Our laboratory's radiation-protection group checks corridor floors for contamination by hand. We want a corridor survey robot that creeps along the floor alone with our detectors and a camera. Our own automation team will build and maintain it.

1. Ten robots a year. Our workshop does machining and sheet metal; it cannot cast or mould, and two fitters assemble each robot.
2. Carry our two gas-flow floor detectors (306 × 223 × 28 mm, 1.8 kg each), windows unobstructed, sweeping at least 550 mm per pass. Window height must adjust at least from 7 to 13 mm above the floor.
3. Carry their gas cylinder: 110 mm diameter, 380 mm long without regulator, 4.2 kg.
4. Survey at 30 mm/s; travel between areas at 0.6 m/s or faster.
5. Pass a 900 mm doorway, turn round in a 1.8 m corridor, and stand no higher than 1.7 m.
6. Cross 10 mm door sills and climb 1 in 12 ramps, indoors and dry.
7. Weigh under 200 kg.
8. Run six hours at 250 W average from an on-board 24 V supply.
9. Recharge at our dock: two contacts 114 mm apart and 567 mm above the floor, on an arm 500 mm long, 28 V 15 A.
10. From full speed, stop within 200 mm of touching anything, with nothing hard reaching it first.
11. Take a 400 N horizontal push on either bumper or on the detector carrier without damage.
12. Stay upright when pushed sideways with 150 N at 1 m height.
13. Camera at least 1.3 m up, seeing all round, and from 15° below level to 50° above.
14. An emergency stop button. With flat batteries, staff must still be able to steer and push the robot.
15. Batteries must come out with hand tools, with the upper body left in place.

---

**What the corridor asks**

I estimate 170 kg, or 1,668 N: 556 N per wheel on three wheels. A 1 in 12 ramp takes 1,668 × 0.083 = 138 N, or 14 Nm at wheels of 100 mm radius. A 10 mm sill takes 556 × 0.1 × 0.436 = 24 Nm for an evenly loaded wheel.

**1. Steer three wheels together, and turn the body with them**

The detectors must always lead, so that no wheel rolls over the swept strip before it is measured. One motor therefore turns three feet and the whole upper body; a second drives all three wheels. The base keeps its heading.

- Two driven wheels and a castor are no better at the sill. A 100 mm castor with a third of the weight needs 556 × 0.75 = 417 N to climb 10 mm, more than this drive's 400 N peak push.
- Three separately motored feet need six motors, and software to keep them parallel.

**2. Let each wheel roll round its foot**

A wheel that can't roll while its foot turns scrubs at 80 mm: 3 × 0.8 × 556 × 0.08 = 107 Nm. So the wheel stands 80 mm beside its foot, and the last bevel pair is 16:20, the same ratio as offset to radius. With the drive motor still, the wheel then rolls round the foot. What remains is the 40 mm tread's own twist, about 13 Nm in all.

The price is stability. The feet stand at 294 mm, so the tipping line lies 147 mm from the middle, and the offset brings it to 147 − 80 = 67 mm from the column. Longer legs would help, but a wheel already reaches 394 mm sideways, 12 mm inside the bumper.

**3. Run both motions through the legs**

A belt round the feet at leg height would cut through the batteries. Instead, each leg holds a 36 mm tube for steering with a 16 mm shaft inside it for traction, joined by 26 bevel gears.

| Axis | Needs | Has |
|---|---|---|
| Steering | 13 Nm scrub, plus the body's inertia | 0.8 Nm × 40 × 0.65 × 2.5 = 52 Nm |
| Wheels, together | 14 Nm ramp, 24 to 48 Nm sill | 25 Nm × 20/16 = 31 Nm, 40 peak, before bevel losses |
| Pan | bearing drag, a light head | 0.3 Nm × 112/38 = 0.9 Nm |
| Tilt | a balanced 0.6 kg camera | 0.3 Nm |

- The heaviest wheel can carry (147 + 80)/441 of the weight, 860 N. It bends its 20 mm axle at the outer bearing by 860 × 38 / 785 = 42 MPa.
- Even at the longest reach, that load puts only 28 MPa into a 56/46 mm leg.
- Steering mitres have 0.05 mm backlash and a lip ground to set their mesh. Each foot turns 1.9° either way on its bolts, to set the wheels parallel.
- The motor turns 25 times per wheel turn, 25 mm of travel each. At 30 mm/s its 500-line encoder gives 2,400 counts a second.

**4. Stand the batteries on end between the legs**

Six hours at 250 W is 1,500 Wh. Two 12 V 80 Ah batteries hold 1,920 Wh. Each stands 168 mm radially, 208 across and 260 high. With the 260 mm side across, its inner corner would come within 20 mm of a leg's axis, and the leg's radius is 28.

**5. Hang the detectors, don't roll them**

Castors under the detectors would touch the floor being checked. The windows hang 9 mm clear of it, on threaded sleeves that set them from 6 to 15 mm. Acetal runners, 3 mm below the windows, touch only at a sill or a ramp's foot, and lift the frame by up to 32 mm. Two 16 mm hangers take a push; the nose hanger, in an open slot, carries only weight. With 400 N on one hanger and the windows at their lowest, its stress is 400 × 181 / 402 = 180 MPa under the deck rib and 400 × 52 / 94 = 221 MPa at the top of its thread, within C45's yield of about 340.

**6. Give the brake room in the bumper**

The brake gives 1.3 × 25 = 32.5 Nm, or 325 N at the wheels. With gear and rolling losses, and the motor's own inertia, I estimate 1.9 m/s². I estimate that a wheel lifts at 2.3, so a stronger brake is no answer. From 0.75 m/s on the level the robot covers 12 mm until the switch closes, 23 while the brake drops in and 146 braking: 181 mm. The front has 240 mm of soft foam that packs at 80%, so it gives about 190. A rolled tube behind the ribbon switch lets the whole cushion resist a light touch.

The decks turn outside a 367 mm radius, 25 mm clear of the base's corners. Each hangs on two 28 mm struts, held by two shoulder screws apiece in holes reamed together with the clevis.

**7. Carry power up and sight to the top**

A slip ring with two 30 A ways and ten signal ways lets the body turn endlessly. The camera needs only 370°, so its three leads twist above a gland. A rubber-tyred wheel drives the pan, and an encoder on the spindle reads past any creep. A loose stop ring allows more than one turn.

Leads to the body's electronics units end in latched plugs. Those to the detector frame run down the struts and hang in a bight, so that the frame can rise.

**Making ten a year**

- Gears: 16MnCr5, turned, bevel teeth milled and spur teeth hobbed, case-hardened, bores ground.
- Shafts, tubes and hangers: C45, turned; keyseats milled.
- Case, knees and feet: 6061-T6, milled from block, bores open to the tool.
- Legs, column housing and hubs: 6061-T6, turned.
- Covers, pan, front deck and hood: 5052-H32, laser-cut and mostly folded, at a radius no smaller than the thickness.
- Dome: acrylic sheet, heat-formed by a supplier. Foam is cut from slab.
- Bought: motors with gearboxes, brake, encoders, slip ring, bearings, seals, batteries, switches, sonars, electronics units and camera.

**Assembly and service**

1. Build feet, knees, legs and column on the bench.
2. Stand the gear case on the pan and put the column in it. Bolt on legs and knees; set the toe and grease.
3. Fit boards, motors, spur pair and slip ring, then batteries and covers. The steering plate's long screws also hold the column housing.
4. Fit the body flange, the floor with its struts, electronics and shelf.
5. Fit decks, hangers and low frame; level it and jam the sleeves.
6. Fit panels, hood, camera and dome. Test the stop loop.

To change a battery, crank the body aside, take off two side panels and the gate, undo the battery's leads, and slide it out by its handle.

**Check against the brief**

1. Workshop: met; nothing is cast or moulded here. Ten a year with two fitters: the hours have to be worked out.
2. Detectors: height met, 6 to 15 mm. Sweep: 618 mm over both, with a 6 mm gap between their cases, but each window must itself be 275 mm wide, which has to be measured; the strip between them needs an overlapping pass.
3. Cylinder: met; it lies clamped on the shelf in two 110 mm saddles, between posts 380 mm apart.
4. Speed: met; 0.75 m/s, and the encoder resolves 30 mm/s.
5. Room: met; 811 mm wide, a 1,630 mm turning circle, 1,530 mm high.
6. Ramp: met by calculation. At the ramp's foot, in the worst heading, the leading wheels stand only 147 mm ahead of the column. With the lowest windows the frame then needs (538 − 147)/12 − 3 = 30 mm of rise at its nose hanger, and 1 mm more because it tilts under the washer; it has 32, so the last millimetre must be proved on a ramp, or the sleeves lengthened. A rise of 20 would fall 7 mm short even with the windows at 9 mm, which takes (538 − 147)/12 − 6 = 27. Sill: missed from a standstill; with a run-up, to be tested. The frame clears it, but the heaviest wheel needs 37 Nm, about all that the 40 Nm peak leaves after bevel losses, and two that meet it together need 1,668 × 2/3 × 0.1 × 0.436 = 48 Nm. So the robot must arrive at 0.4 m/s, which brings 14 J for a lift of 11 J. If that fails, the drive needs a stronger motor and gearbox.
7. Mass: 170 kg estimated; to be weighed.
8. Six hours: to be tested, even with new batteries. At a six-hour rate lead-acid gives about 85% of its rating, or 1,630 Wh for the 1,500 needed; aged batteries will fall short, so they must be replaced once a discharge test at 250 W gives under 1,500 Wh.
9. Dock: place met; the bars stand 114 mm apart, 567 mm up and 437 mm behind the nose, within the arm's 500. Whether 28 V, less the diode's drop, fills the batteries is to be tested.
10. Stopping: missed at full speed. The distance is 181 mm on the level, but the runners' tips lie only 74 mm behind the bumper's face. The frame can't move back: its rear edge is at 400 mm and the wheels reach 394. With anything within a metre of the sonars the robot slows to 0.4 m/s and stops in 66 mm; an obstacle they miss can meet the frame, and a table edge above the bumper can meet the sonar heads. The rear bumper gives 13 mm, so reversing is held to 0.15 m/s; by estimate that takes all 13, so the braking has to be measured. Down a 1 in 12 ramp only 1.9 − 0.8 = 1.1 m/s² is left, and a stop takes 12 + 23 + 256 = 291 mm: the drive needs a lower speed limit there, still to be worked out. Safety laser scanners must watch the front from just above sill height to the dome's top, and stop the robot before it touches; their places, and fields that still let it onto ramps and through doorways, have to be worked out.
11. 400 N push: hangers 221 MPa of 340 and struts at most 131 MPa of 6061-T6's 275 by calculation. The struts' worst case is a push at the rear bumper's end, which puts 400 × (394 + 155)/310 = 708 N on one of them. Rims, decks and the struts' welds, which lose the T6 temper, to be tested.
12. Side push: missed. A wheel lifts at about 1,668 × 0.067 = 112 N. This is the design's main weakness, the price of decision 2. The base needs a fixed skid between each two legs to catch it as it leans; their reach, and a height that clears sills and ramps, have to be worked out, and the push tested.
13. Camera: height and travel met; 1,432 mm up, 370° pan, −20° to +60°. Clear view all round: missed. Looking down to one side, it has the radio's stub antenna in view, which must move.
14. Stop and steering: met; rear stop button and hand crank. Pushing: there is a brake release, but the force that back-drives the 20:1 gearbox has to be measured; if it's too high, the drive needs a freer gearbox.
15. Batteries: met; each is 218 mm wide over its poles, and the open corner 234.

The skids, the scanners and the antenna's new place aren't in the model below, and they hold up its release.

design.py (build123d, millimetres) builds the pieces and their assembly, and ends with product, the parts list, where each made piece names the folder of its shop programs. Its other words: bodies: what moves as one, the first standing still; joins: how the copies of a body hold; joints: a tree, each at 0 in the pose drawn; holds_by: the pair that keeps a setting, or hand, or load; stops: copies that meet at the end of a range; couples: gears, screws, belts and cables; followers: pushed along until they touch; rolls: how it runs on the floor; cables: drawn only; order: each copy with the way it comes from, and how far; show: about six seconds of the product at work; along: threaded on before the wire is fixed; planet: wheels on a carrier; pushed: stays until it is moved on; yearly: how many are made in a year; spec: the ratings, loads, sizes and flows of such a product; drives: what moves each axis; tools: tool points with their payload; tolerances: datums, sizes and fits that matter, by piece. Part 1 of 5:

FILE: design.py
"""Corridor survey robot on a three-wheel synchronous-drive base.

One motor turns the body and the three feet together, another the three wheels, through concentric
shafts and 26 bevel gears. A camera pans and tilts under the dome. The robot faces -y.
"""
from collections import namedtuple
from math import acos, asin, atan2, cos, degrees, hypot, pi, radians, sin, tan

from build123d import *

# ---------------------------------------------------------------- general
LEAD, SLIP, PILOT = 0.5, 0.03, 0.08  # lead-in chamfer; what a sliding fit takes off a shaft to 20 across, and off a larger one
TIGHT = 0.008  # interference of a bearing ring in its housing (M6) and on its shaft (k5)
SKIN, SHEET = 2, 3  # body panels, hood and lid; pan, base panels, decks and brackets. Each is bent at a radius of its thickness
PITCH = {3: 0.5, 4: 0.7, 5: 0.8, 6: 1, 8: 1.25, 10: 1.5, 12: 1.75}
CLEAR = {3: 3.4, 4: 4.5, 5: 5.5, 6: 6.6, 8: 9, 10: 11}
CLINCH_HOLE, BIG_CLINCH_HOLE, STANDOFF_HOLE = 5.4, 8.7, 4.2  # self-clinching M4 and M6 nuts and M3 standoffs
X, Y, Z = Vector(1, 0, 0), Vector(0, 1, 0), Vector(0, 0, 1)
LOW, HIGH = (Align.CENTER, Align.CENTER, Align.MIN), (Align.CENTER, Align.CENTER, Align.MAX)
FLIP = Rot(180, 0, 0)

# ---------------------------------------------------------------- drive train
WHEEL_R, WHEEL_W, WHEEL_OFFSET, RIM_D = 100, 40, 80, 176
LEG_ANGLES, LEG_R, APEX = (0, 120, 240), 294, 280  # where the feet stand and how high the legs lie
DROP = APEX - WHEEL_R
B6802, B6004, B6007, B6008 = (15, 24, 5), (20, 42, 12), (35, 62, 14), (40, 68, 15)  # bore, outside, width
Key = namedtuple("Key", "w h length depth form", defaults=("A",))
SMALL_KEY, TUBE_KEY = Key(5, 5, 14, 3, "AB"), Key(6, 6, 16, 3.5, "AB")  # square at the circlip; the tubes' wall leaves no room for a deeper key
LONG_KEY, BIG_KEY, PINION_KEY, FLANGE_KEY, GEAR_KEY = Key(5, 5, 32, 3), Key(6, 6, 14, 3.5), Key(6, 6, 28, 3.5), Key(10, 8, 28, 5), Key(12, 8, 28, 5)
TWIN, RUN_OUT = (0, 120), 8  # the two centre mitres drive all three legs and have two keys each; a mitre's keyseat is open to the shaft's end
Clip = namedtuple("Clip", "groove t outside")  # DIN 471; in the steering mitre's recess a spiral ring without lugs, 41 across as it goes on
CLIPS = {15: Clip(14.3, 1, 18.7), 20: Clip(19, 1.2, 23.6), 35: Clip(33, 1.5, 39), 40: Clip(37.5, 1.75, 46.3)}
PRESSURE, BACKLASH, ROOT = 20, 0.15, 1.3  # degrees; taken off each gear's teeth; dedendum of a bevel in modules
STEER_BACKLASH = 0.05  # the steering mitres keep the wheels parallel; each one's lip is ground to set its mesh
Bevel = namedtuple("Bevel", "module teeth mate face bore key front back hub lip keyways backlash", defaults=((0,), BACKLASH))  # front and back count from the apex
STEER_MITRE = Bevel(3, 21, 21, 9.5, 35, TUBE_KEY, 36, 52, 54, 43, TWIN, STEER_BACKLASH)
DRIVE_MITRE = Bevel(3, 15, 15, 9, 15, SMALL_KEY, 18, 32, 32, 17.5, TWIN)  # nests inside the steering mitre
FOOT_PINION = Bevel(2.5, 16, 20, 9, 15, SMALL_KEY, 20, 34, 30, 17.5)  # 16:20 is wheel offset to wheel radius
AXLE_GEAR = Bevel(2.5, 20, 16, 9, 20, BIG_KEY, 16.5, 32, 36, 26.5)
MITRE_RECESS = 43
SPUR_MODULE, RING_TEETH, PINION_TEETH, SPUR_FACE = 2, 70, 28, 16
SPUR_CENTRES = SPUR_MODULE * (RING_TEETH + PINION_TEETH) / 2
Spur = namedtuple("Spur", "teeth bore key hub low high")  # the hub's ends count from the underside of the teeth
STEER_GEAR, STEER_PINION = Spur(RING_TEETH, 40, GEAR_KEY, 60, -13, SPUR_FACE), Spur(PINION_TEETH, 20, PINION_KEY, 36, 0, 30)
TUBE_D, TUBE_BORE, SHAFT_D = 36, 19, 16  # as they come from stock
JOINT_FACE, JOINT_BORE, JOINT_BOLT, JOINT_FLOOR = 56, 68, 30, 18  # where a leg meets case or knee, from the apex
LEG_FLANGE_D, LEG_FLANGE_T, LEG_D, LEG_BORE = (102, 114), 10, 56, 46  # the flanges at the case and at the knee
KNEE_EAR, EAR_LOW, EAR_BOLT, ACCESS_D = (110, 10), -27, (20, 46), 11  # a knee is screwed on from outside; the case's screws go in through the outer flange
JOINT_DOWEL, DOWEL = (-38, 16), (6, 16)  # clocks each end of a leg, so that the three feet stand upright
CASE_BACK, CASE_TOP, CASE_BORE, CASE_FLOOR, CASE_PASS = 64, 45, 72, -38, 22
KNEE_R, KNEE_TOP, KNEE_LOW, KNEE_END, KNEE_BORE, KNEE_FLOOR, QUILL_D = 38, 45, -42, -115, 70, -50, 74
SHOULDER_BORE, END_CAP_T = 56, 10  # behind the 6007 bearings; the knee's sealing cap
FOOT_W, FOOT_BACK, FOOT_NOSE, FOOT_TOP, FOOT_CORNER = 72, -36, 55, 42, 8
FOOT_BORE, FOOT_PILOT, FOOT_SEAT, SEAL_D, SPACER_D = 56, 46, 36, 37, 27
FOOT_BOLTS = [(x, y) for x in (-16, 16) for y in (-26, 26)]
TOE_HOLE, TOE_WASHER = 8, (6.4, 12, 1.6)  # a foot turns 1.9 degrees each way on its tube, to set the wheels parallel
CASE_SEAL, CASE_NIPPLE, KNEE_NIPPLE = (26, 7), -5, -44  # case, knees and feet are half filled with NLGI 1 EP gear grease
CAP_BOLTS = [(x, y) for x in (-27, 27) for y in (-27, 27)]
CAP_T, HUB_T, WASHER_T, AXLE_END, END_PLAY = 12, 18, 5, 99, 0.15
HOUSING_D, HOUSING_TOP, HOUSING_BOLT_R, PLATE_T = 110, 108, 46, 6  # heights from the apex
HOUSING_SPIGOT = 76  # centres the steering plate, and so holds the spur pair's centres within 0.1
SPUR_Z, SLIP_RING_Z = 124, 144
SLIP_RING, RING_COLLAR = (104, 80), (72, 10)  # 2 power rings at 8, 10 signal rings at 4, bearings and covers; the rotor's collar
ROTOR_L = SLIP_RING[1] + RING_COLLAR[1]
HUB_Z, HUB_L, COLUMN_TIP = SLIP_RING_Z + ROTOR_L + 2, 33, 13  # the body flange's seat, and the column's end above it
COLUMN_THREAD, SHAFT_NUT = (35, 1.5), (50, 11)
FLANGE_D, FLANGE_T, FLANGE_BOLT_R, FLANGE_HUB = 200, 12, 85, 54
FLANGE_CUP, FLANGE_PILOT = 116, 136  # the flange is a cup that stands up through the floor, over the slip ring
LEAD_HOLE, DOWEL_AT = (0, -36), (0, FLANGE_BOLT_R)
STEER_BOX, STEER_BOLT, STEER_PILOT, STEER_WORM = (110, 84, 56), 28, 40, (-35, -40)
DRIVE_BOX, DRIVE_BOLT, DRIVE_WORM = (84, 122, 80), 30, (45, -50)
STEER_MOTOR, DRIVE_MOTOR, BRAKE, ENCODER = (76, 110), (86, 150), (80, 35), (50, 23)  # diameter, length
INDEX_AT, INDEX_PIN, INDEX_GAP, TAB_AT = (60, 0), 4, 1, (-66, -48)  # a pin under the steering gear passes the index sensor
OUTPUT_D, MOTOR_SLOT = 25, 27  # the steering motor slides out through the slot with its pinion on
CRANK_SQUARE, BRAKE_LEVER, BRAKE_LIFT = (8, 12), 76, 12  # with flat batteries the robot is steered by a crank, and pushed with its brake lifted
RELEASE_SWITCH, RELEASE_AT, PLUNGER = (24, 18, 28), (-53, 0, -20), 6  # on the motor's end, under the brake's lever; it opens both stop channels

# ---------------------------------------------------------------- base
HEX, PAN_Z, SEAM_Z, SEAM, BASE_TOP = 296, 208, 252, 2, 480  # HEX: half the width across flats
PAN_TOP = PAN_Z + SHEET
LATCH_X, LATCH_SIZE, LATCH_Z = 103, (38, 50, 10), 255
LATCH_SCREW, LATCH_PIVOT, LATCH_SWING = (9, 12), (-20.5, 5), 60  # a draw latch's screws each side of the seam, and its lever's pin
HASP_W, HASP_H, HASP_BOLT, HASP_STUD = 80, 66, (20, 16), (0, -22)
KEYHOLE_STUD, KEYHOLE_DROP = (6, 10, 2), 8  # neck, head and its height; a latched panel drops on two studs and lifts off without tools
COVER_TAB, TAB_BOLT, LID_TAB, LID_SCREW = (30, 48, 6), (0, 16), (60, 34), 24  # what holds a plain panel below, and each panel above
GATE_REACH, GATE_STOP, GATE_BOLTS = 135, (100, 28), [(290, -35), (290, 35)]  # the corner of the rim that comes out to pass a battery
BATTERY, BATTERY_R, BATTERY_ANGLES = (168, 208, 260), 182, (60, 300)  # on end: radial, across, high
TRAY_H, TRAY_PLAY, STRAP_W, STRAP_R, STRAP_BOLT, POLE_AT = 14, 1, 30, 160, 125, (50, 95)  # the tray's guides stay 15 under the poles
POLE, BOOT, LINK_FUSE, HANDLE = (16, 10), (22, 16), (26, 24), (15, 20, 140)  # each pole is covered, one by the pack's fuse
BOOT_BORE = POLE[0] - 0.5  # stretched on
PAD, PAD_SET, PAD_AT = (28, 20, 3), 2, 88  # foam on top of a battery, free and squeezed
BUFFER, BUFFER_SET = (28, 20, 4), 3  # foam at its sides and before it, which takes up its tolerance
AMP_SIZE, COMPUTER_SIZE, HEAD_BOARD_SIZE, BOARD_T, BOARD_EDGE, STANDOFF = (100, 80), (80, 100), (110, 80), 1.6, 5, 12
AMP_AT, COMPUTER_AT = [(-150, -62), (-150, 62)], (-248, 0)  # with their plugs
AMP_PLUGS = {"supply": (38, 0), "motor": (-38, 0), "control": (0, -33)}
AMP_POLE = 3.6  # the supply plug's pins lie this far from its middle (XT60)
COMPUTER_PLUGS = {"supply": (-31, 22), "coils": (-31, -16), "ring": (0, -42), "amps": (32, -20), "drive": (32, 4), "steer": (32, 24), "index": (0, 42),
                  "release": (-22, -42)}
HEAD_PLUGS = {"supply": (-46, 18), "bearing": (8, 33), "link": (-46, -14), "strobes": (0, -32), "pan": (47, 17), "tilt": (47, -15)}
BREAKER, BREAKER_AT, CONTACTOR, CONTACTOR_AT = (36, 44, 50), (252, 92), (36, 44, 62), (252, -92)
FUSE, FUSE_AT, EAR, UNIT_TURN = (30, 16, 30), (206, 62), 12, 120
PAN_WAY, WAY_D, RING_LEAD_Z, CABLE_HOOKS = (-130, -8), 22, APEX + SLIP_RING_Z + 22, (-95, 170)
RELEASE_WAY = (-184, 114)  # the release switch's lead goes up through the pan

# ---------------------------------------------------------------- body
HALF_W, FACET, FRONT, SWEEP = 295, 95, -360, 23
CORNER = FRONT + (HALF_W - FACET) * tan(radians(SWEEP))
REAR = 290
PLAN = [(-HALF_W, REAR), (-HALF_W, CORNER), (-FACET, FRONT), (FACET, FRONT), (HALF_W, CORNER), (HALF_W, REAR)]
FLOOR_Z, FLOOR_T, SHELF_Z, SHELF_T, EAVES = 496, 8, 760, 5, 1005
FLOOR_TOP, SHELF_TOP = FLOOR_Z + FLOOR_T, SHELF_Z + SHELF_T
PANEL_Z, PANEL_H, PANEL_GAP = FLOOR_TOP + 1, SHELF_Z - FLOOR_TOP - 2, 3
POST, POST_Y, POST_SCREWS = (20, 50), 210, [(y, z) for y in (-13, 13) for z in (40, SHELF_Z - FLOOR_TOP - 40)]
POST_X = HALF_W - SKIN - POST[0] / 2
POSTS = [(sx * POST_X, sy * POST_Y) for sx in (-1, 1) for sy in (-1, 1)]
BLOCK_H, BLOCK_Y, BLOCK_SCREW = 40, 140, 30
BLOCKS = [(sx * POST_X, sy * BLOCK_Y) for sx in (-1, 1) for sy in (-1, 1)]
ROOF_SLOPES, HIP_R = (27, 11, 11, 11, 27, 11), 6  # side by side round the plan
TURRET_D, TURRET_Z, TURRET_TOP, TURRET_RING = 398, 1020, 1334, (340, 5)
RIM_OUT, HEAD_T, GASKET_T, GASKET_SET, DOME_T, RIM_T, DOME_BOLT_R = 410, 6, 3, 2, 3, 6, 189
GASKET_STOP = 9  # spacers round the screws keep the gasket at two thirds of its thickness
DOME_R, DOME_DRAFT, HEIGHT = 178, 2, 1530
HEAD_Z = TURRET_TOP + HEAD_T
DOME_Z = HEAD_Z + GASKET_SET
BEACON_AT, BEACON_Z, BEACON_D, BEACON_H, PEDESTAL_D, PEDESTAL_CAP = (-161, -220), 1060, 98, (30, 48), 80, 5
STROBE_AT, STROBE_D, STROBE_H, STUD = (0, -427), (68, 50), (46, 77), (16, 1.5)
LENS_TAPER = 3  # degrees, of beacon and strobe
SONAR_SIZE, SONAR_Z, SONAR_EYES, SONAR_EYE_D, SONAR_LAMP = (152, 127, 6), 688, [(-36, -14), (36, -14)], 43, (-50, 41)
SONAR_BOLTS = [(x, y) for x in (-68, 68) for y in (-55, 55)]
SONAR_NOTCH, SONAR_NOTCH_Y = 10, -7  # a half round in each side edge
DOCK_SIZE, DOCK_Z, BAR_X, BAR_SIZE, BAR_SUNK, BAR_SCREW = (184, 100, 14), 567, 57, (14, 64, 14), 10, 20
TERMINAL_POST, TERMINAL_WAY, LUG = (10, 20), 13, (12, 1, 22)  # the charge lead is bolted metal to metal, clear of the acetal
DOCK_BOLTS = [(x, y) for x in (-80, 80) for y in (-40, 40)]
STALK_X, STALK_Z, STALK_D, STALK_L, STALK_HOLE, STALK_PLATE = 266, 730, 16, 255, 10, (44, 52)
STALK_BOLTS = [(x, y) for x in (-15, 15) for y in (-19, 19)]
STALK_BLOCK, STALK_BLOCK_BOLTS = (45, 30, 56), [(-12, 5), (12, 5)]  # takes a knock on a stalk into the shelf
EYE_BOX, EYE_SOCKET, EYE = (38, 26), 10, (25, 12)
VENT, VENT_Y, VENT_Z, VENT_PITCH, VENTS = (110, 6), -110, 620, 16, 9
KEY_AT, SOCKET_AT, SIDE_SONAR_AT, PANEL_HOLE = (100, 675), (28, 558), (-20, 642), 22.5
REAR_SONAR_Z = 715
STOP_AT = (-170, 700)  # on the rear panel
DOOR, DOOR_LAP, DOOR_Z = (510, 220), 20, 885  # in the back of the hood, for the gas bottle and the head board
CAGE, CAGE_AT, CONVERTER, CONVERTER_AT = (260, 170, 170), (120, 185), (160, 100, 45), (170, -70)
RADIO, RADIO_AT, COUNTER, COUNTER_AT = (150, 100, 45), (150, -185), (200, 150, 110), (150, -40)
HEAD_BOARD_AT, SHELF_WAY, SHELF_HOLE = (-150, 10), (-20, 60), 64
BOTTLE, BOTTLE_AT, SADDLE_X, SADDLE_BOLT = (110, 380), (60, 205), 110, 68
LINER, LINER_SET, BOTTLE_STOP = 3, 2.5, (20, 40)  # the saddles' rubber, free and squeezed, and a post at each end of the bottle
PLUG, PORT_PITCH = (12, 10, 8), (16, 40)  # every lead ends in a latched plug, which is pulled before its panel comes off
HOOK_Z = SHELF_Z - (BASE_TOP - SKIN - RING_LEAD_Z)
CABLE_BAR, CABLE_BAR_Z, CABLE_BAR_WAYS = 40, 1025, (55, 150)  # across the turret's foot; the head's leads twist above its gland
ANTENNA, ANTENNA_AT, ANTENNA_STUD = (10, 50), (CABLE_BAR_WAYS[1], 0), (8, 1)  # under the dome, outside the metal

# ---------------------------------------------------------------- decks and low frame
DECK_Z, DECK_HALF, DECK_LIP, DECK_SIDE = 235, 400, 26, 45
SWING_CLEAR = 367  # decks, clevises and their bolts turn outside this radius, a finger's 25 clear of the base's corners
# From 0.75 m/s the robot stops in 181: 12 until the ribbon switch closes, 23 while the brake drops in, and 146 braking. The deck's metal ends
# in the bumper's own arc, set back by the cushion: soft foam under a white skin, which gives 190 over the whole width. The rear bumper gives 13,
# and the robot backs at 0.15 m/s at most. With anything within a metre ahead of the sonars it slows to 0.4 m/s, and from there stops in 66.
CUSHION, CUSHION_T, CUSHION_GAP, DECK_SKIN = 240, 25, 100, 1  # three layers; the middle one is in halves, and the ribbon's lead folds between them
BUMPER_R, FOAM_T, BUMPER_H, BUMPER_HALF, NOSE = 670, 20, 75, 36, -815
TAIL, TAIL_EDGE = 465, 295
NOSE_CENTRE, TAIL_CENTRE = NOSE + BUMPER_R + FOAM_T, TAIL - BUMPER_R - FOAM_T
DECK_CENTRE = NOSE_CENTRE + CUSHION
DECK_FRONT, DECK_REAR = DECK_CENTRE - BUMPER_R, -SWING_CLEAR
RIBBON, RIBBON_LEAD, RIM_HOLE = (16, 4), 2.5, 12  # its lead leaves so many degrees off the middle
BUMPER_PAD = (CUSHION_T, RIBBON[1])  # two soft pads hold the outer band, which lies on the ribbon switch
CARRIER, CARRIER_HOLE = (10, CUSHION_T, 1.5), 6  # a rolled tube behind the front ribbon: the whole cushion resists it, so that 10 N pinch the ribbon
CLEVIS_AT, CLEVIS, CLEVIS_ROOF, CLEVIS_PIN, CLEVIS_PITCH = ((268, -292), (258, 292)), (40, 44, 58), 12, 30, 20  # front and rear
CLEVIS_TAIL, CLEVIS_SCREWS = (14, 44), [(0, 16), (0, 38)]  # a tapered tail takes both screws in under the floor
FIT_D, FIT_HEAD, FIT_THREAD = 6, (10, 2, 3), (5, 9.5)  # two shoulder screws, in holes reamed through clevis and strut together, keep a deck level
FIT_WASHER = (5.3, 10, 1)
FORK_END = 6  # the centre of the fork's round end, behind the clevis's middle
STRUT_D, STRUT_LEAN, STRUT_YAW, STRUT_OVER = 28, 31, (11, 50), 10
SHOE, SHOE_BOLT = (48, 76, 8), 30
RIB_T, RIB_EDGE, RIB_EYE, RIB_WAY = 15, 15, 34, 20  # a plate under each front shoe takes a hanger's moment straight into the strut
STRUT_DROP = FLOOR_Z - CLEVIS_PIN - DECK_Z - SHOE[2]
STRUT_L = STRUT_DROP / cos(radians(STRUT_LEAN))
FRAME_SIZE, FRAME_Y, FRAME_Z, ANGLE = (680, 230), -515, 10, (30, 3)
FRAME_TOP = FRAME_Z + ANGLE[0]
# The frame hangs at three points behind the cushion. Two hangers guide it and take a push; the nose hanger only carries weight, in an open slot.
HANGER_X, HANGER_Y, HANGER_ROD, NOSE_HANGER, HANGER_D = 324, 73, 16, (0, -538), 12
SLEEVE_D, SLEEVE_HEAD, SLEEVE_FLATS, SLEEVE_HOLE = 19, (24, 4), (17, 10), 20  # the frame rests on each sleeve's head; flats and jam nut stand in the open
HANGER_RISE, JAM_WASHER, JAM_NUT = 6, (13, 24, 2.5), (18, 6)  # the sleeves screw 6 up and 3 down, and so set the windows from 6 to 15
BRACKET, BRACKET_BAY, BRACKET_BOLT, BRACKET_PLAY = (90, 40), 44, 37, 5  # a hat across both detectors, for the nose hanger
FLOAT, RUNNER, RUNNER_RAMP, RUNNER_SOLE, RUNNER_SCREW = 32, (270, 6), (24, 14), 6, 95  # at a sill the frame rides up its hangers on two runners
TOE_Z, TOE_L = 19, 676  # a ribbon switch along the front rail stops the drive at what passes under the bumper
DETECTOR, DETECTOR_X, DETECTOR_SCREW = (306, 223, 28), 156, 100  # they hang under the frame's flanges, with their whole windows 9 above the floor
DETECTOR_Y, DETECTOR_TOP = FRAME_Y + ANGLE[1] + (DETECTOR[1] - FRAME_SIZE[1]) / 2, FRAME_TOP - ANGLE[1]
PREAMP, PREAMP_AT, BUBBLER_AT = (130, 80, 62), (40, -472), (-141, -462)
FLOOR_WAYS, OUTBOARD, DECK_WAY, CABLE_HOLE = [(-278, -168), (278, -168), (-278, 168)], (-1, 1, 1), (35, 12), 16  # a cable way down each of three struts
TIE_AT, TIE, FEELERS = 120, (5, 1), [((-378, -600), (-368, -640)), ((328, -630), (309, -690))]  # the drag wires: under the deck, and on the floor

# ---------------------------------------------------------------- camera head
PAN_HOUSING, PAN_FLANGE, PAN_BOLT_R, SPINDLE_BORE, SPINDLE_FLANGE, SPINDLE_BOLT_R = (34, 30), (60, 5), 24, 9, (44, 6), 15
YOKE_Z, YOKE_W, YOKE_HOLE, YOKE_X = HEAD_Z + 7, 68, 12, (-103, 53)
TILT_Z, PAN_WHEEL_R, PAN_TRACK, TYRE_CORD, TYRE_SET = 1432, 38, 112, 5, 1
PAN_RANGE, PAN_RATIO = 185, PAN_TRACK / PAN_WHEEL_R
STOP_RING, FINGER = (56, 6), (8, 56)  # the yoke pushes a loose ring's finger against one of two screws, and so stops after more than a turn
STRIKER, PAN_STOP = (36, 8.5), (50, 7)  # radius and diameter of the screw heads, under the yoke and on the head plate
PAN_ENCODER, ENCODER_HUB, ENCODER_TAB = (50, 20), (26, 8), (0, -38)  # on the spindle itself, so that creep of the tyre isn't counted
TILT_RANGE, TILT_PIN, CAMERA_SET = (-20, 60), (4, 24), 5  # a pin in a slot ends the tilt; the camera is set back until it balances
PAN_AXLE_Z = HEAD_Z + PAN_WHEEL_R - TYRE_SET
NEMA, NEMA_BOLT, NEMA_PILOT, NEMA_SHAFT = (42, 46), 15.5, 22, (5, 24)  # NEMA 17
CAMERA, LENS, CRADLE = (56, 96, 56), (46, 45), (50, 8, 30)
CRADLE_X = CAMERA[0] / 2 + 2 + CRADLE[1]


# ================================================================ helpers
Drill = namedtuple("Drill", "at along d depth tap pitch thread ream", defaults=(0, 0, 0, False))
Seat = namedtuple("Seat", "key d z out turn", defaults=(0, 0))  # a key's place on a shaft; out: the way along z in which its slot is open


def slid(d):
    return d - (SLIP if d <= 20 else PILOT)


def journal(bearing):
    return bearing[0] + TIGHT


def housed(bearing):
    return bearing[1] - TIGHT


def ring(r, angles):
    return [(r * cos(radians(a)), r * sin(radians(a))) for a in angles]


def square(x, y=None):
    return [(sx * x, sy * (y or x)) for sx in (-1, 1) for sy in (-1, 1)]


def spot(place, *point):
    """A point of that place, in the coordinates round it."""
    return (place * Pos(*point)).position


def way(place, direction):
    return spot(place, *direction) - place.position


def facing(origin, normal, x=None):
    return Location(Plane(origin, x_dir=x, z_dir=normal))


def level(z):
    return Pos(0, 0, z)


def drilled(face, spots, d, depth, ream=False):
    """Plain holes that go into a face, against its normal."""
    return [Drill(spot(face, *s), way(face, -Z), d, depth, ream=ream) for s in spots]


def tapped(face, spots, m, thread, through=False, pitch=None):
    """Tapped holes; a blind one is drilled three pitches deeper than its thread."""
    pitch = pitch or PITCH[m]
    return [Drill(spot(face, *s), way(face, -Z), round(m - pitch, 2), thread + (0 if through else 3 * pitch), m, pitch, thread) for s in spots]


def sink(holes):
    """Cuts drilled and tapped holes from the part that is being built."""
    for size in sorted({h[2:] for h in holes}):
        d, depth, tap, _, thread, ream = size
        with Locations(*[facing(h.at, -h.along) for h in holes if h[2:] == size]):
            if tap:
                Cylinder(tap / 2, thread, align=HIGH, mode=Mode.SUBTRACT)
            if depth > thread:
                Cylinder(d / 2, depth, align=HIGH, mode=Mode.SUBTRACT)
            if depth > thread > 0 or ream:
                with Locations((0, 0, -depth)):
                    Cone(0, d / 2, 0.3 * d, align=HIGH, mode=Mode.SUBTRACT)


def stepped(z, *steps, lead=LEAD):
    """Corners (radius, z) of a turned outline from z upward; each step is (diameter, z at its end)."""
    corners = []
    for d, end in steps:
        corners += [(d / 2, z), (d / 2, end)]
        z = end
    (r0, z0), (r1, z1) = corners[0], corners[-1]
    return [(r0 - lead, z0), (r0, z0 + abs(lead)), *corners[1:-1], (r1, z1 - abs(lead)), (r1 - lead, z1)] if lead else corners


def bored(z, *steps):
    return stepped(z, *steps, lead=-0.3)


def mirrored(span, z, *steps):
    """The same steps, met from the other end of that span."""
    starts = [z] + [end for _, end in steps[:-1]]
    return [(d, span - start) for (d, _), start in zip(steps, starts)][::-1]


def outline(points, plane=Plane.XY, corner=0):
    with BuildSketch(plane) as sketch:
        with BuildLine():
            Polyline(*points, close=True)
        make_face()
        if corner:
            fillet(sketch.vertices(), corner)
    return sketch.sketch


def half_section(outside, inside=()):
    return outline([*outside, *(inside[::-1] or [(0, outside[-1][1]), (0, outside[0][1])])], Plane.XZ)


def angle_section(leg, wall, x=0):
    return outline([(0, 0), (leg, 0), (leg, wall), (wall, wall), (wall, leg), (0, leg)], Plane.YZ.offset(x))


def inset(points, by, closed=False):
    """The line that runs that far to the left of these points."""
    line, out = [Vector(*p) for p in points], []
    for k, p in enumerate(line):
        before = p - line[k - 1] if k or closed else line[1] - p
        after = line[(k + 1) % len(line)] - p if k < len(line) - 1 or closed else before
        a, b = Z.cross(before.normalized()), Z.cross(after.normalized())
        out.append(tuple(p + (a + b) * (by / (1 + a.dot(b))))[:2])
    return out


def bent(points, t, plane=Plane.XY, r=None):
    """Section of a strip that is bent at these points; the metal lies to their left."""
    left, r = inset(points, t), r or t
    with BuildSketch(plane) as sketch:
        with BuildLine():
            Polyline(*points, *left[::-1], close=True)
        make_face()
        for k in range(1, len(points) - 1):
            a, b, c = (Vector(*p) for p in points[k - 1:k + 2])
            outer, inner = (points[k], left[k]) if (b - a).cross(c - b).Z > 0 else (left[k], points[k])
            for corner, radius in ((outer, r + t), (inner, r)):
                fillet(sketch.vertices().sort_by_distance((*corner, 0))[0], radius)
    return sketch.sketch


def flange(a, b, t, height):
    """Folds up a flange from the edge a to b of a floor that lies on z = 0, to the left of that edge."""
    a, b = Vector(*a), Vector(*b)
    along = (b - a).normalized()
    plane = Plane(a, x_dir=along.cross(Z), z_dir=-along)
    extrude(bent([(-t, 0), (2 * t, 0), (2 * t, height)], t, plane), amount=(b - a).length, dir=along)


def slot_of(seat):
    """Middle and length of a keyseat."""
    return seat.z + seat.out * (RUN_OUT / 2 - 0.3), seat.key.length + abs(seat.out) * RUN_OUT


def keyseat(seat):
    z, length = slot_of(seat)
    with BuildSketch(Plane.YZ.rotated((0, 0, seat.turn)).offset(seat.d / 2 - seat.key.depth)) as sketch:
        with Locations((0, z)):
            SlotOverall(length, seat.key.w, rotation=90)
    extrude(sketch.sketch, amount=seat.key.h, mode=Mode.SUBTRACT)


def keyway_top(key, d):
    return d / 2 - key.depth + key.h + 0.3


def keyway(key, d, turns=(0,)):
    with Locations(*[Rot(0, 0, turn) for turn in turns]):
        Box(keyway_top(key, d), key.w, 1000, align=(Align.MIN, Align.CENTER, Align.CENTER), mode=Mode.SUBTRACT)


def involute(radius, base):
    angle = acos(min(base / radius, 1))
    return tan(angle) - angle


def half_gap(module, pitch_r, radius, backlash=BACKLASH):
    """Half the angle of the space between two teeth, at that radius."""
    base = pitch_r * cos(radians(PRESSURE))
    return (pi * module / 2 + backlash) / (2 * pitch_r) - involute(pitch_r, base) + involute(radius, base)


# ================================================================ gears
def cone(gear):
    """Pitch angle, cone distance, and the toe's size as a part of the heel's."""
    distance = gear.module * hypot(gear.teeth, gear.mate) / 2
    return atan2(gear.teeth, gear.mate), distance, 1 - gear.face / distance


def on_cone(gear, height, part=1):
    """(radius, z) of a point that lies that many modules above the pitch cone."""
    angle, distance, _ = cone(gear)
    h = height * gear.module
    return part * (distance * sin(angle) + h * cos(angle)), part * (distance * cos(angle) - h * sin(angle))


def bevel_blank(gear, stock=0):
    """The turned blank, with stock for grinding in its bore."""
    toe = cone(gear)[2]
    tip, heel = on_cone(gear, 0.9, toe), on_cone(gear, -ROOT - 0.2)
    nose, root = on_cone(gear, 0.75, toe), on_cone(gear, -ROOT - 0.1, toe)
    outside = [(tip[0] + 0.3, nose[1]), on_cone(gear, 0.9), heel, (gear.hub / 2, heel[1]), (gear.hub / 2, gear.back - 0.5),
               (gear.lip / 2, gear.back - 0.5), (gear.lip / 2, gear.back)]
    if gear is STEER_MITRE:
        dish = [root, (MITRE_RECESS / 2, root[1]), (MITRE_RECESS / 2, gear.front)]
    else:
        dish = [(root[0] + (root[1] - gear.front) * (nose[0] - root[0]) / (root[1] - nose[1]), gear.front)]
    return outside, [nose, *dish, *bored(gear.front, (gear.bore - 2 * stock, gear.back))]


def tooth_gap(gear):
    """Half the gap at the heel, as (across, height): the root's middle, then foot, middle and head of the flank."""
    pitch_r = gear.module * gear.teeth / 2 / cos(cone(gear)[0])
    points = [(0, -ROOT * gear.module)]
    for height in (-0.9, 0.1, 1.15):
        radius = pitch_r + height * gear.module
        angle = half_gap(gear.module, pitch_r, radius, gear.backlash)
        points.append((radius * sin(angle), radius * cos(angle) - pitch_r))
    return points


def gap_section(gear, part):
    angle = cone(gear)[0]
    r, z = on_cone(gear, 0, part)
    root, foot, middle, head = [(u * part, h * part) for u, h in tooth_gap(gear)]
    with BuildSketch(Plane((r, 0, z), x_dir=-Y, z_dir=(sin(angle), 0, cos(angle)))) as sketch:
        with BuildLine():
            for side in (-1, 1):
                ThreePointArc(*[(side * u, h) for u, h in (foot, middle, head)])
            ThreePointArc((-foot[0], foot[1]), root, foot)
            Line(head, (-head[0], head[1]))
        make_face()
    return sketch.sketch


def make_bevel(gear):
    """A straight bevel gear with its apex at the origin and a tooth over the keyway."""
    with BuildPart() as gap:
        loft([gap_section(gear, cone(gear)[2] - 0.04), gap_section(gear, 1.04)], ruled=True)
    with BuildPart() as part:
        revolve(half_section(*bevel_blank(gear)), Axis.Z)
        with PolarLocations(0, gear.teeth, start_angle=180 / gear.teeth):
            add(gap.part, mode=Mode.SUBTRACT)
        keyway(gear.key, gear.bore, gear.keyways)
    return part.part


def make_steering_mitre():
    return make_bevel(STEER_MITRE)


def make_drive_mitre():
    return make_bevel(DRIVE_MITRE)


def make_foot_pinion():
    return make_bevel(FOOT_PINION)


def make_axle_gear():
    return make_bevel(AXLE_GEAR)


def spur_teeth(teeth):
    pitch_r = SPUR_MODULE * teeth / 2
    radii = [pitch_r + h * SPUR_MODULE for h in (-1.25, -0.7, 0.2, 1.1)]
    root, *flank = [ring(r, [degrees(half_gap(SPUR_MODULE, pitch_r, r))])[0] for r in radii]
    with BuildSketch() as gap:
        with BuildLine() as side:
            Polyline((root[0], 0), root, flank[0])
            ThreePointArc(*flank)
            Line(flank[-1], (radii[-1], 0))
            mirror(side.edges(), Plane.XZ)
        make_face()
    with BuildSketch() as sketch:
        Circle(pitch_r + SPUR_MODULE)
        with PolarLocations(0, teeth, start_angle=180 / teeth):
            add(gap.sketch, mode=Mode.SUBTRACT)
    return sketch.sketch


INDEX_HOLE = drilled(level(SPUR_FACE), [INDEX_AT], 6.1, SPUR_FACE)


def make_spur(gear, holes=()):
    with BuildPart() as part:
        extrude(spur_teeth(gear.teeth), amount=SPUR_FACE, dir=Z)
        with Locations((0, 0, gear.low)):
            Cylinder(gear.hub / 2, gear.high - gear.low, align=LOW)
        revolve(half_section(bored(gear.low, (gear.bore, gear.high))), Axis.Z, mode=Mode.SUBTRACT)
        keyway(gear.key, gear.bore)
        sink(holes)
    return part.part


def make_steering_gear():
    return make_spur(STEER_GEAR, INDEX_HOLE)


def make_steering_pinion():
    return make_spur(STEER_PINION)


# ================================================================ shafts
def gear_end(gear, bearing):
    """A shaft's end from the apex on: tip, circlip groove, gear seat, bearing seat."""
    clip = CLIPS[gear.bore]
    groove = gear.front - clip.t - 0.1
    return (gear.front - clip.t - (2 if gear.bore < 20 else 2.5), (slid(gear.bore), groove), (clip.groove, gear.front),
            (slid(gear.bore), gear.back), (journal(bearing), gear.back + bearing[2] + 0.5))


def middle(gear):
    return (gear.front + gear.back) / 2


def gear_key(gear, far=0, turn=0):
    """The key of a bevel gear whose apex is at the origin, or at the shaft's far end."""
    return Seat(gear.key, gear.bore, far - middle(gear) if far else middle(gear), 1 if far else -1, turn)


def spur_key(gear, z):
    return Seat(gear.key, gear.bore, z + (gear.low + gear.high) / 2)


def tube_bore(end):
    return bored(STEER_END[0], (housed(B6802), STEER_END[0] + B6802[2]), (TUBE_BORE, end - B6802[2]), (housed(B6802), end))


STEER_END, DRIVE_END, PINION_END = gear_end(STEER_MITRE, B6007), gear_end(DRIVE_MITRE, B6802), gear_end(FOOT_PINION, B6802)
HUB_END, COLUMN_COLLAR = HUB_Z + HUB_L, SPUR_Z + STEER_GEAR.low
COLUMN_TOP = HUB_END + COLUMN_TIP
COLUMN = (stepped(*STEER_END, (38, HOUSING_TOP - B6008[2]), (journal(B6008), HOUSING_TOP), (48, COLUMN_COLLAR), (slid(40), SPUR_Z + SPUR_FACE),
                  (CLIPS[40].groove, SPUR_Z + SPUR_FACE + CLIPS[40].t + 0.1), (slid(40), HUB_Z), (slid(35), HUB_END - 1),
                  (32.7, HUB_END + 2), (slid(COLUMN_THREAD[0]), COLUMN_TOP)), tube_bore(COLUMN_TOP))
COLUMN_KEYS = [spur_key(STEER_GEAR, SPUR_Z), Seat(FLANGE_KEY, 35, (HUB_Z + HUB_END - 1) / 2), *[gear_key(STEER_MITRE, turn=turn) for turn in TWIN]]
LEG_TUBE = (stepped(*STEER_END, (TUBE_D, LEG_R - STEER_END[-1][1]), *mirrored(LEG_R, *STEER_END)), tube_bore(LEG_R - STEER_END[0]))
LEG_TUBE_KEYS = [gear_key(STEER_MITRE), gear_key(STEER_MITRE, LEG_R)]
FOOT_FLANGE = DROP - FOOT_TOP - 8
FOOT_TUBE = (stepped(*STEER_END[:-1], (journal(B6007), -KNEE_END), (STEER_MITRE.lip, FOOT_FLANGE), (76, DROP - FOOT_TOP), (slid(FOOT_PILOT), DROP - FOOT_PINION.back)),
             tube_bore(DROP - FOOT_PINION.back))
FOOT_TUBE_KEYS = [gear_key(STEER_MITRE)]
FOOT_TUBE_HOLES = drilled(level(DROP - FOOT_TOP), FOOT_BOLTS, TOE_HOLE, 8)
DRIVE_LOW = PAN_Z - APEX - DRIVE_BOX[2]
DRIVE_SHAFT = (stepped(DRIVE_LOW, *DRIVE_END[1:], (SHAFT_D, COLUMN_TOP - B6802[2] - 0.5), (journal(B6802), COLUMN_TOP),
                       (CLIPS[15].groove, COLUMN_TOP + CLIPS[15].t + 0.1), (slid(15), COLUMN_TOP + 3)), [])
DRIVE_SHAFT_KEYS = [Seat(LONG_KEY, 15, DRIVE_LOW + DRIVE_BOX[2] / 2), *[gear_key(DRIVE_MITRE, turn=turn) for turn in TWIN]]
LEG_SHAFT = (stepped(*DRIVE_END, (SHAFT_D, LEG_R - DRIVE_END[-1][1]), *mirrored(LEG_R, *DRIVE_END)), [])
LEG_SHAFT_KEYS = [gear_key(DRIVE_MITRE), gear_key(DRIVE_MITRE, LEG_R)]
FOOT_SHAFT = (stepped(*DRIVE_END, (SHAFT_D, DROP - PINION_END[-1][1]), *mirrored(DROP, *PINION_END)), [])
FOOT_SHAFT_KEYS = [gear_key(DRIVE_MITRE), gear_key(FOOT_PINION, DROP)]
HUB_X = WHEEL_OFFSET - WHEEL_W / 2
SPACER_X, NUT_X = FOOT_SEAT + B6004[2], HUB_X + HUB_T
AXLE = (stepped(-AXLE_GEAR.back - B6004[2], (journal(B6004), -AXLE_GEAR.back), (AXLE_GEAR.bore + 0.02, -AXLE_GEAR.front), (25, FOOT_SEAT),
                (journal(B6004), SPACER_X), (slid(20), NUT_X - 1), (9.5, NUT_X + 2), (12, AXLE_END), lead=1), [])
AXLE_KEYS = [Seat(BIG_KEY, 20, -middle(AXLE_GEAR)), Seat(BIG_KEY, 20, HUB_X + HUB_T / 2 - 0.5)]


def make_turned(section, keys=(), holes=()):
    with BuildPart() as part:
        revolve(half_section(*section), Axis.Z)
        for seat in keys:
            keyseat(seat)
        sink(holes)
    return part.part


def make_column():
    return make_turned(COLUMN, COLUMN_KEYS)


def make_leg_tube():
    return make_turned(LEG_TUBE, LEG_TUBE_KEYS)


def make_foot_tube():
    return make_turned(FOOT_TUBE, FOOT_TUBE_KEYS, FOOT_TUBE_HOLES)


def make_drive_shaft():
    return make_turned(DRIVE_SHAFT, DRIVE_SHAFT_KEYS)


def make_leg_shaft():
    return make_turned(LEG_SHAFT, LEG_SHAFT_KEYS)


def make_foot_shaft():
    return make_turned(FOOT_SHAFT, FOOT_SHAFT_KEYS)


def make_axle():
    return make_turned(AXLE, AXLE_KEYS)


# ================================================================ housings
SEAT_END = STEER_MITRE.back + B6007[2]
CASE_END, KNEE_SIDE = [(STEER_MITRE.back, (slid(JOINT_BORE), JOINT_FACE), (d, JOINT_FACE + LEG_FLANGE_T)) for d in LEG_FLANGE_D]
LEG_NECK = (JOINT_BORE, JOINT_FACE + LEG_FLANGE_T + 6)
LEG_SEAT = (STEER_MITRE.back, (housed(B6007), SEAT_END))
LEG = (stepped(*CASE_END, LEG_NECK, (LEG_D, LEG_R - LEG_NECK[1]), *mirrored(LEG_R, *KNEE_SIDE, LEG_NECK)),
       bored(*LEG_SEAT, (LEG_BORE, LEG_R - SEAT_END), *mirrored(LEG_R, *LEG_SEAT)))
INNER_FLANGE, OUTER_FLANGE = level(JOINT_FACE) * FLIP, level(LEG_R - JOINT_FACE)
UPPER_EARS, LOWER_EARS = square(*EAR_BOLT)[:2], square(*EAR_BOLT)[2:]
LEG_HOLES = (drilled(INNER_FLANGE, square(JOINT_BOLT), CLEAR[6], LEG_FLANGE_T) + drilled(OUTER_FLANGE, square(JOINT_BOLT), ACCESS_D, LEG_FLANGE_T)
             + tapped(OUTER_FLANGE, UPPER_EARS, 6, LEG_FLANGE_T, True) + drilled(OUTER_FLANGE, LOWER_EARS, CLEAR[6], LEG_FLANGE_T)
             + [h for face in (INNER_FLANGE, OUTER_FLANGE) for h in drilled(face, [(JOINT_DOWEL[0], -JOINT_DOWEL[1])], DOWEL[0] + 0.1, LEG_FLANGE_T)])


def make_leg():
    return make_turned(LEG, holes=LEG_HOLES)


def leg_frame(angle):
    """From the apex along a leg, with x down."""
    return Rot(0, 0, angle) * facing((0, 0, 0), X, -Z)


def joint_bore():
    """The pilot bore for a leg, as a section about that leg's axis."""
    r = JOINT_BORE / 2
    return half_section([(r, JOINT_FLOOR), (r, JOINT_FACE - LEAD), (r + LEAD, JOINT_FACE)])


def dowel_hole(frame):
    return drilled(frame * level(JOINT_FACE), [JOINT_DOWEL], DOWEL[0], DOWEL[1] / 2 + 1, ream=True)


def joint_holes(frame):
    return tapped(frame * level(JOINT_FACE), square(JOINT_BOLT), 6, 17) + dowel_hole(frame)


CASE_LOW = PAN_TOP - APEX
CASE_SIDE = (CASE_BACK - JOINT_FACE * cos(radians(60))) / sin(radians(60))
CASE_PLAN = [tuple(spot(Rot(0, 0, a), JOINT_FACE, y))[:2] for a in LEG_ANGLES for y in (-CASE_SIDE, CASE_SIDE)]
HOUSING_BOLTS = ring(HOUSING_BOLT_R, [a + 60 for a in LEG_ANGLES])
CASE_TOP_HOLES = tapped(level(CASE_TOP), HOUSING_BOLTS, 8, 24)
CASE_LOW_HOLES = tapped(level(CASE_LOW) * FLIP, square(DRIVE_BOLT), 6, 19)
CASE_GREASE = facing((-CASE_BACK, 0, CASE_NIPPLE), -X)
CASE_GREASE_HOLE = [hole._replace(depth=CASE_BACK - CASE_BORE / 2) for hole in tapped(CASE_GREASE, [(0, 0)], 6, 8)]


def make_gear_case():
    with BuildPart() as part:
        extrude(outline(CASE_PLAN, Plane.XY.offset(CASE_LOW), 3), amount=CASE_TOP - CASE_LOW, dir=Z)
        inside = bored(CASE_LOW, (CASE_SEAL[0], CASE_LOW + CASE_SEAL[1]), (CASE_PASS, CASE_FLOOR), (CASE_BORE, CASE_TOP))
        revolve(half_section(inside), Axis.Z, mode=Mode.SUBTRACT)
        for frame in map(leg_frame, LEG_ANGLES):
            revolve(frame * joint_bore(), Axis((0, 0, 0), way(frame, Z)), mode=Mode.SUBTRACT)
            sink(joint_holes(frame))
        sink(CASE_TOP_HOLES + CASE_LOW_HOLES + CASE_GREASE_HOLE)
    return part.part


KNEE_SEAT, KNEE_GREASE = KNEE_END + B6007[2], Pos(KNEE_NIPPLE, 0, KNEE_TOP)
KNEE_HOLES = (drilled(leg_frame(180) * level(JOINT_FACE), square(*EAR_BOLT), CLEAR[6], KNEE_EAR[1]) + dowel_hole(leg_frame(180))
              + tapped(KNEE_GREASE, [(0, 0)], 6, KNEE_TOP - JOINT_BORE / 2 + 1, True))


def make_knee():
    with BuildPart() as part:
        with BuildSketch(Plane.XY.offset(KNEE_LOW)):
            Circle(KNEE_R)
            Rectangle(JOINT_FACE, 2 * KNEE_R, align=(Align.MAX, Align.CENTER))
        extrude(amount=KNEE_TOP - KNEE_LOW)
        with Locations((-JOINT_FACE, 0, EAR_LOW)):
            Box(KNEE_EAR[1], KNEE_EAR[0], KNEE_TOP - EAR_LOW, align=(Align.MIN, Align.CENTER, Align.MIN))
        with Locations((0, 0, KNEE_END)):
            Cylinder(QUILL_D / 2, KNEE_LOW - KNEE_END, align=LOW)
        inside = bored(KNEE_END, (housed(B6007), KNEE_SEAT), (SHOULDER_BORE, -SEAT_END), (housed(B6007), KNEE_FLOOR), (KNEE_BORE, KNEE_TOP))
        revolve(half_section(inside), Axis.Z, mode=Mode.SUBTRACT)
        revolve(leg_frame(180) * joint_bore(), Axis.X, mode=Mode.SUBTRACT)
        sink(KNEE_HOLES)
    return part.part


FOOT_TOP_HOLES = tapped(level(FOOT_TOP), FOOT_BOLTS, 6, 14)
FOOT_END_HOLES = tapped(leg_frame(180) * level(-FOOT_BACK), CAP_BOLTS, 5, 10)
FOOT_GREASE = facing((0, FOOT_W / 2, 0), Y)
FOOT_GREASE_HOLE = tapped(FOOT_GREASE, [(0, 0)], 6, (FOOT_W - FOOT_BORE) / 2 + 1, True)
FOOT_INSIDE = bored(FOOT_BACK, (FOOT_BORE, FOOT_SEAT - 6), (housed(B6004), SPACER_X), (SEAL_D, FOOT_NOSE))


def make_foot():
    with BuildPart() as part:
        with BuildSketch(Plane.YZ.offset(FOOT_BACK)) as end:
            with Locations((0, FOOT_TOP)):
                Rectangle(FOOT_W, FOOT_TOP + FOOT_W / 2, align=(Align.CENTER, Align.MAX))
            fillet(end.vertices().group_by(Axis.Y)[0], FOOT_CORNER)
        extrude(amount=FOOT_NOSE - FOOT_BACK)
        revolve(leg_frame(0) * half_section(FOOT_INSIDE), Axis.X, mode=Mode.SUBTRACT)
        revolve(half_section([(FOOT_PILOT / 2, 10), (FOOT_PILOT / 2, FOOT_TOP - LEAD), (FOOT_PILOT / 2 + LEAD, FOOT_TOP)]), Axis.Z, mode=Mode.SUBTRACT)
        sink(FOOT_TOP_HOLES + FOOT_END_HOLES + FOOT_GREASE_HOLE)
    return part.part


CAP_PILOT = -FOOT_BACK - AXLE_GEAR.back
CAP_HOLES = drilled(level(0), CAP_BOLTS, CLEAR[5], CAP_T)


def make_foot_cap():
    with BuildPart() as part:
        with BuildSketch():
            RectangleRounded(FOOT_W, FOOT_W, FOOT_CORNER)
        extrude(amount=-CAP_T)
        Cylinder(slid(FOOT_BORE) / 2, CAP_PILOT, align=LOW)
        with Locations((0, 0, CAP_PILOT)):
            Hole(housed(B6004) / 2, B6004[2] + END_PLAY)
            Hole(SEAL_D / 2 - 2, B6004[2] + 1)
        chamfer(part.edges().filter_by(GeomType.CIRCLE).group_by(Axis.Z)[-1], LEAD)
        sink(CAP_HOLES)
    return part.part


SPACER = (stepped(SPACER_X, (SPACER_D, HUB_X)), bored(SPACER_X, (20, HUB_X)))
WHEEL_HUB = (stepped(HUB_X, (RIM_D, HUB_X + WHEEL_W), lead=0), bored(HUB_X, (20, NUT_X), (RIM_D - 20, HUB_X + WHEEL_W)))

TYRE = (stepped(HUB_X, (2 * WHEEL_R, HUB_X + WHEEL_W), lead=2), stepped(HUB_X, (RIM_D, HUB_X + WHEEL_W), lead=0))


def make_wheel_spacer():
    return make_turned(SPACER)


def make_wheel_hub():
    with BuildPart() as part:
        revolve(half_section(*WHEEL_HUB), Axis.Z)
        keyway(BIG_KEY, 20)
    return part.part


def make_tyre():
    return make_turned(TYRE)


SPIGOT_TOP = HOUSING_TOP + PLATE_T - 1
HOUSING = (stepped(CASE_TOP - 5, (slid(CASE_BORE), CASE_TOP), (HOUSING_D, HOUSING_TOP), (slid(HOUSING_SPIGOT), SPIGOT_TOP)),
           bored(CASE_TOP - 5, (housed(B6007), SEAT_END), (SHOULDER_BORE, HOUSING_TOP - B6008[2]), (housed(B6008), SPIGOT_TOP)))
HOUSING_HOLES = drilled(level(HOUSING_TOP), HOUSING_BOLTS, CLEAR[8], HOUSING_TOP - CASE_TOP)


def make_column_housing():
    return make_turned(HOUSING, holes=HOUSING_HOLES)


FLANGE_TOP = FLOOR_Z - APEX
FLANGE_LOW, WEB_TOP = FLANGE_TOP - FLANGE_T, HUB_Z + FLANGE_T
FLANGE_BOLTS = ring(FLANGE_BOLT_R, range(0, 360, 60))
BODY_FLANGE = (stepped(FLANGE_LOW, (FLANGE_D, FLANGE_TOP), (FLANGE_PILOT - 0.3, WEB_TOP), (FLANGE_HUB, HUB_END)),
               bored(FLANGE_LOW, (FLANGE_CUP, HUB_Z), (35, HUB_END)))
FLANGE_HOLES = (tapped(level(FLANGE_TOP), FLANGE_BOLTS, 8, FLANGE_T, True) + drilled(level(FLANGE_TOP), [DOWEL_AT], 6, FLANGE_T, ream=True)
                + drilled(level(WEB_TOP), [LEAD_HOLE], CABLE_HOLE, FLANGE_T))


def make_body_flange():
    with BuildPart() as part:
        revolve(half_section(*BODY_FLANGE), Axis.Z)
        keyway(FLANGE_KEY, 35)
        sink(FLANGE_HOLES)
    return part.part


STEER_BOLTS = [(x - SPUR_CENTRES, y) for x, y in square(STEER_BOLT)]
PLATE_HOLES = tapped(level(PLATE_T), [INDEX_AT], 8, PLATE_T, True, 1) + tapped(level(PLATE_T), [TAB_AT], 4, PLATE_T, True)


def make_steering_plate(stock=0):
    """With stock in the two bores that are bored at one setting."""
    with BuildPart() as part:
        with BuildSketch():
            with Locations((-35, 0)):
                RectangleRounded(220, 120, 20)
            Circle(HOUSING_SPIGOT / 2 - stock, mode=Mode.SUBTRACT)
            for spots, d in (([(-SPUR_CENTRES, 0)], STEER_PILOT - 2 * stock), (HOUSING_BOLTS, CLEAR[8]), (STEER_BOLTS, CLEAR[6])):
                with Locations(*spots):
                    Circle(d / 2, mode=Mode.SUBTRACT)
            with Locations((-SPUR_CENTRES, 0)):
                Rectangle(SPUR_CENTRES, MOTOR_SLOT, align=(Align.MAX, Align.CENTER), mode=Mode.SUBTRACT)
        extrude(amount=PLATE_T)
        sink(PLATE_HOLES)
    return part.part


# ================================================================ base
def board_holes(size, at=(0, 0)):
    return [(at[0] + x, at[1] + y) for x, y in square(size[0] / 2 - BOARD_EDGE, size[1] / 2 - BOARD_EDGE)]


def ears(size):
    """Where a boxed unit is screwed down: at both ends, and twice there if it is wide."""
    return [(sx * (size[0] + EAR) / 2, y) for sx in (-1, 1) for y in ((-size[1] / 3, size[1] / 3) if size[1] > 120 else (0,))]


def placed(place, spots):
    return [tuple(spot(place, *s))[:2] for s in spots]


def hexagon(apothem, angles):
    return ring(apothem / cos(radians(30)), angles)


BREAKER_PLACE, CONTACTOR_PLACE = Pos(*BREAKER_AT, PAN_TOP) * Rot(0, 0, UNIT_TURN), Pos(*CONTACTOR_AT, PAN_TOP) * Rot(0, 0, -UNIT_TURN)
FUSE_PLACE = Pos(*FUSE_AT, PAN_TOP) * Rot(0, 0, BATTERY_ANGLES[0])
STRAP_BOLTS = [p for a in BATTERY_ANGLES for p in placed(Rot(0, 0, a), [(STRAP_R, -STRAP_BOLT), (STRAP_R, STRAP_BOLT)])]
PAN_NUTS = (STRAP_BOLTS + [p for a in BATTERY_ANGLES for p in placed(Rot(0, 0, a), GATE_BOLTS)] + placed(BREAKER_PLACE, ears(BREAKER))
            + placed(CONTACTOR_PLACE, ears(CONTACTOR)) + placed(FUSE_PLACE, ears(FUSE)))
PAN_STANDOFFS = [p for at in AMP_AT for p in board_holes(AMP_SIZE, at)] + board_holes(COMPUTER_SIZE, COMPUTER_AT)
FACETS = [Rot(0, 0, a) * facing((0, -HEX, LATCH_Z), -Y, X) for a in range(0, 360, 60)]
HASPS, PLAIN_FACETS = ([FACETS[k] for k in sides] for sides in ((0, 2, 3), (1, 4, 5)))  # the front, and before the breaker and the steering's square
LATCHES, TABS = ([face * Pos(x, 0) for face in faces for x in (-LATCH_X, LATCH_X)] for faces in (HASPS, PLAIN_FACETS))
RIM_BOLTS, KEEPER_BOLTS = square(*LATCH_SCREW)[::2], square(*LATCH_SCREW)[1::2]
HASP_BOLTS, LID_BOLT = square(*HASP_BOLT)[1::2], (0, BASE_TOP - LID_SCREW - LATCH_Z)
PANEL_NUTS = HASP_BOLTS + [p for x in (-LATCH_X, LATCH_X) for p in placed(Pos(x, 0), KEEPER_BOLTS)]
PAN_TAB, PAN_FLAT, RIM_TOP = LEG_R - JOINT_FACE - LEG_FLANGE_T, HEX - 2 * SHEET, SEAM_Z - SEAM / 2
PAN_CORNER, GATE_FACE = PAN_FLAT / cos(radians(30)), BATTERY_R + BATTERY[0] / 2 + BUFFER_SET


def rim_at(face):
    """The copy that forms the base's rim at that place: the pan, or a battery's gate."""
    near = [k for k, corner in enumerate(hexagon(HEX, BATTERY_ANGLES), 1) if (face.position - (*corner, LATCH_Z)).length < GATE_REACH]
    return f"Battery gate-{near[0]}" if near else "Pan-1"


def keyhole(face, t, over=0):
    """For a stud that is put in above that place, and drops to it."""
    neck, head, _ = KEYHOLE_STUD
    with BuildSketch(Plane(face)) as sketch:
        with Locations((0, KEYHOLE_DROP)):
            Circle(head / 2 + 0.5)
        with Locations((0, (KEYHOLE_DROP - over) / 2 + 0.1)):
            SlotCenterToCenter(KEYHOLE_DROP + over, neck + 0.4, rotation=90)
    extrude(sketch.sketch, amount=-t, mode=Mode.SUBTRACT)


def make_pan():
    """The base's floor, with a rim that is open before each battery, and a tab that hangs on each leg's outer flange."""
    slot, tab, half, height = KNEE_R + SHEET, PAN_TAB - 2 * SHEET, EAR_BOLT[1] + 10, APEX - EAR_BOLT[0] + 10 - PAN_Z
    with BuildPart() as part:
        with BuildSketch():
            RegularPolygon(PAN_CORNER, 6)
            with PolarLocations(tab - 2, 3):
                Rectangle(HEX, 2 * slot, align=(Align.MIN, Align.CENTER), mode=Mode.SUBTRACT)
                Rectangle(height + 2 * SHEET, 2 * (half + SHEET), align=(Align.MIN, Align.CENTER), mode=Mode.SUBTRACT)
                Rectangle(2, 2 * half, align=(Align.MIN, Align.CENTER))
        extrude(amount=SHEET)
        for a in LEG_ANGLES:
            for side in (-1, 1):
                leg, far = (Vector(*p) for p in hexagon(PAN_FLAT, (a, a + 60 * side)))
                along, short = (far - leg).normalized(), GATE_REACH if (a + 60 * side) % 360 in BATTERY_ANGLES else 1
                flange(*[leg + along * (slot / cos(radians(30)) + 1), far - along * short][::side], SHEET, RIM_TOP - PAN_Z)
            flange(*placed(Rot(0, 0, a), [(tab, -half), (tab, half)]), SHEET, height)
            face = level(APEX - PAN_Z) * leg_frame(a) * level(PAN_TAB)
            sink(drilled(face, [(0, 0)], JOINT_BORE + 1, SHEET) + drilled(face, square(JOINT_BOLT)[2:], ACCESS_D, SHEET)
                 + drilled(face, LOWER_EARS, BIG_CLINCH_HOLE, SHEET))
        top = level(SHEET)
        sink(drilled(top, [(0, 0)], CASE_PASS, SHEET) + drilled(top, [PAN_WAY], WAY_D, SHEET) + drilled(top, square(DRIVE_BOLT), CLEAR[6], SHEET)
             + drilled(top, [RELEASE_WAY], CABLE_HOLE, SHEET) + drilled(top, PAN_NUTS, CLINCH_HOLE, SHEET) + drilled(top, PAN_STANDOFFS, STANDOFF_HOLE, SHEET)
             + [h for face in LATCHES + TABS if rim_at(face) == "Pan-1" for h in drilled(level(-PAN_Z) * face, RIM_BOLTS, CLINCH_HOLE, SHEET)])
        for face in HASPS:
            keyhole(level(-PAN_Z) * face * Pos(*HASP_STUD), SHEET)
    return part.part


def make_battery_gate():
    """The rim's corner before a battery, with a flange that stops the battery. It lies along x from the base's middle."""
    tip, stop = Vector(PAN_CORNER, 0), GATE_FACE + 2 * SHEET
    left, right = (Vector(*p) for p in ring(1, (120, 240)))
    wing, half = tip + left * (GATE_REACH - SEAM), GATE_STOP[0] / 2
    side = [(wing.X, wing.Y), (wing.X, half + SHEET), (stop, half + SHEET)]
    with BuildPart() as part:
        extrude(outline([(tip.X, 0), *side, *[(x, -y) for x, y in side[::-1]]]), amount=SHEET, dir=Z)
        flange(tip + left, wing, SHEET, RIM_TOP - PAN_TOP)
        flange(tip + right * (GATE_REACH - SEAM), tip + right, SHEET, RIM_TOP - PAN_TOP)
        flange((stop, half), (stop, -half), SHEET, GATE_STOP[1])
        sink(drilled(level(SHEET), GATE_BOLTS, CLEAR[4], SHEET))
        for face, x in zip(FACETS[1:3], (LATCH_X, -LATCH_X)):
            sink(drilled(level(-PAN_TOP) * face * Pos(x, 0), RIM_BOLTS, CLINCH_HOLE, SHEET))
    return part.part
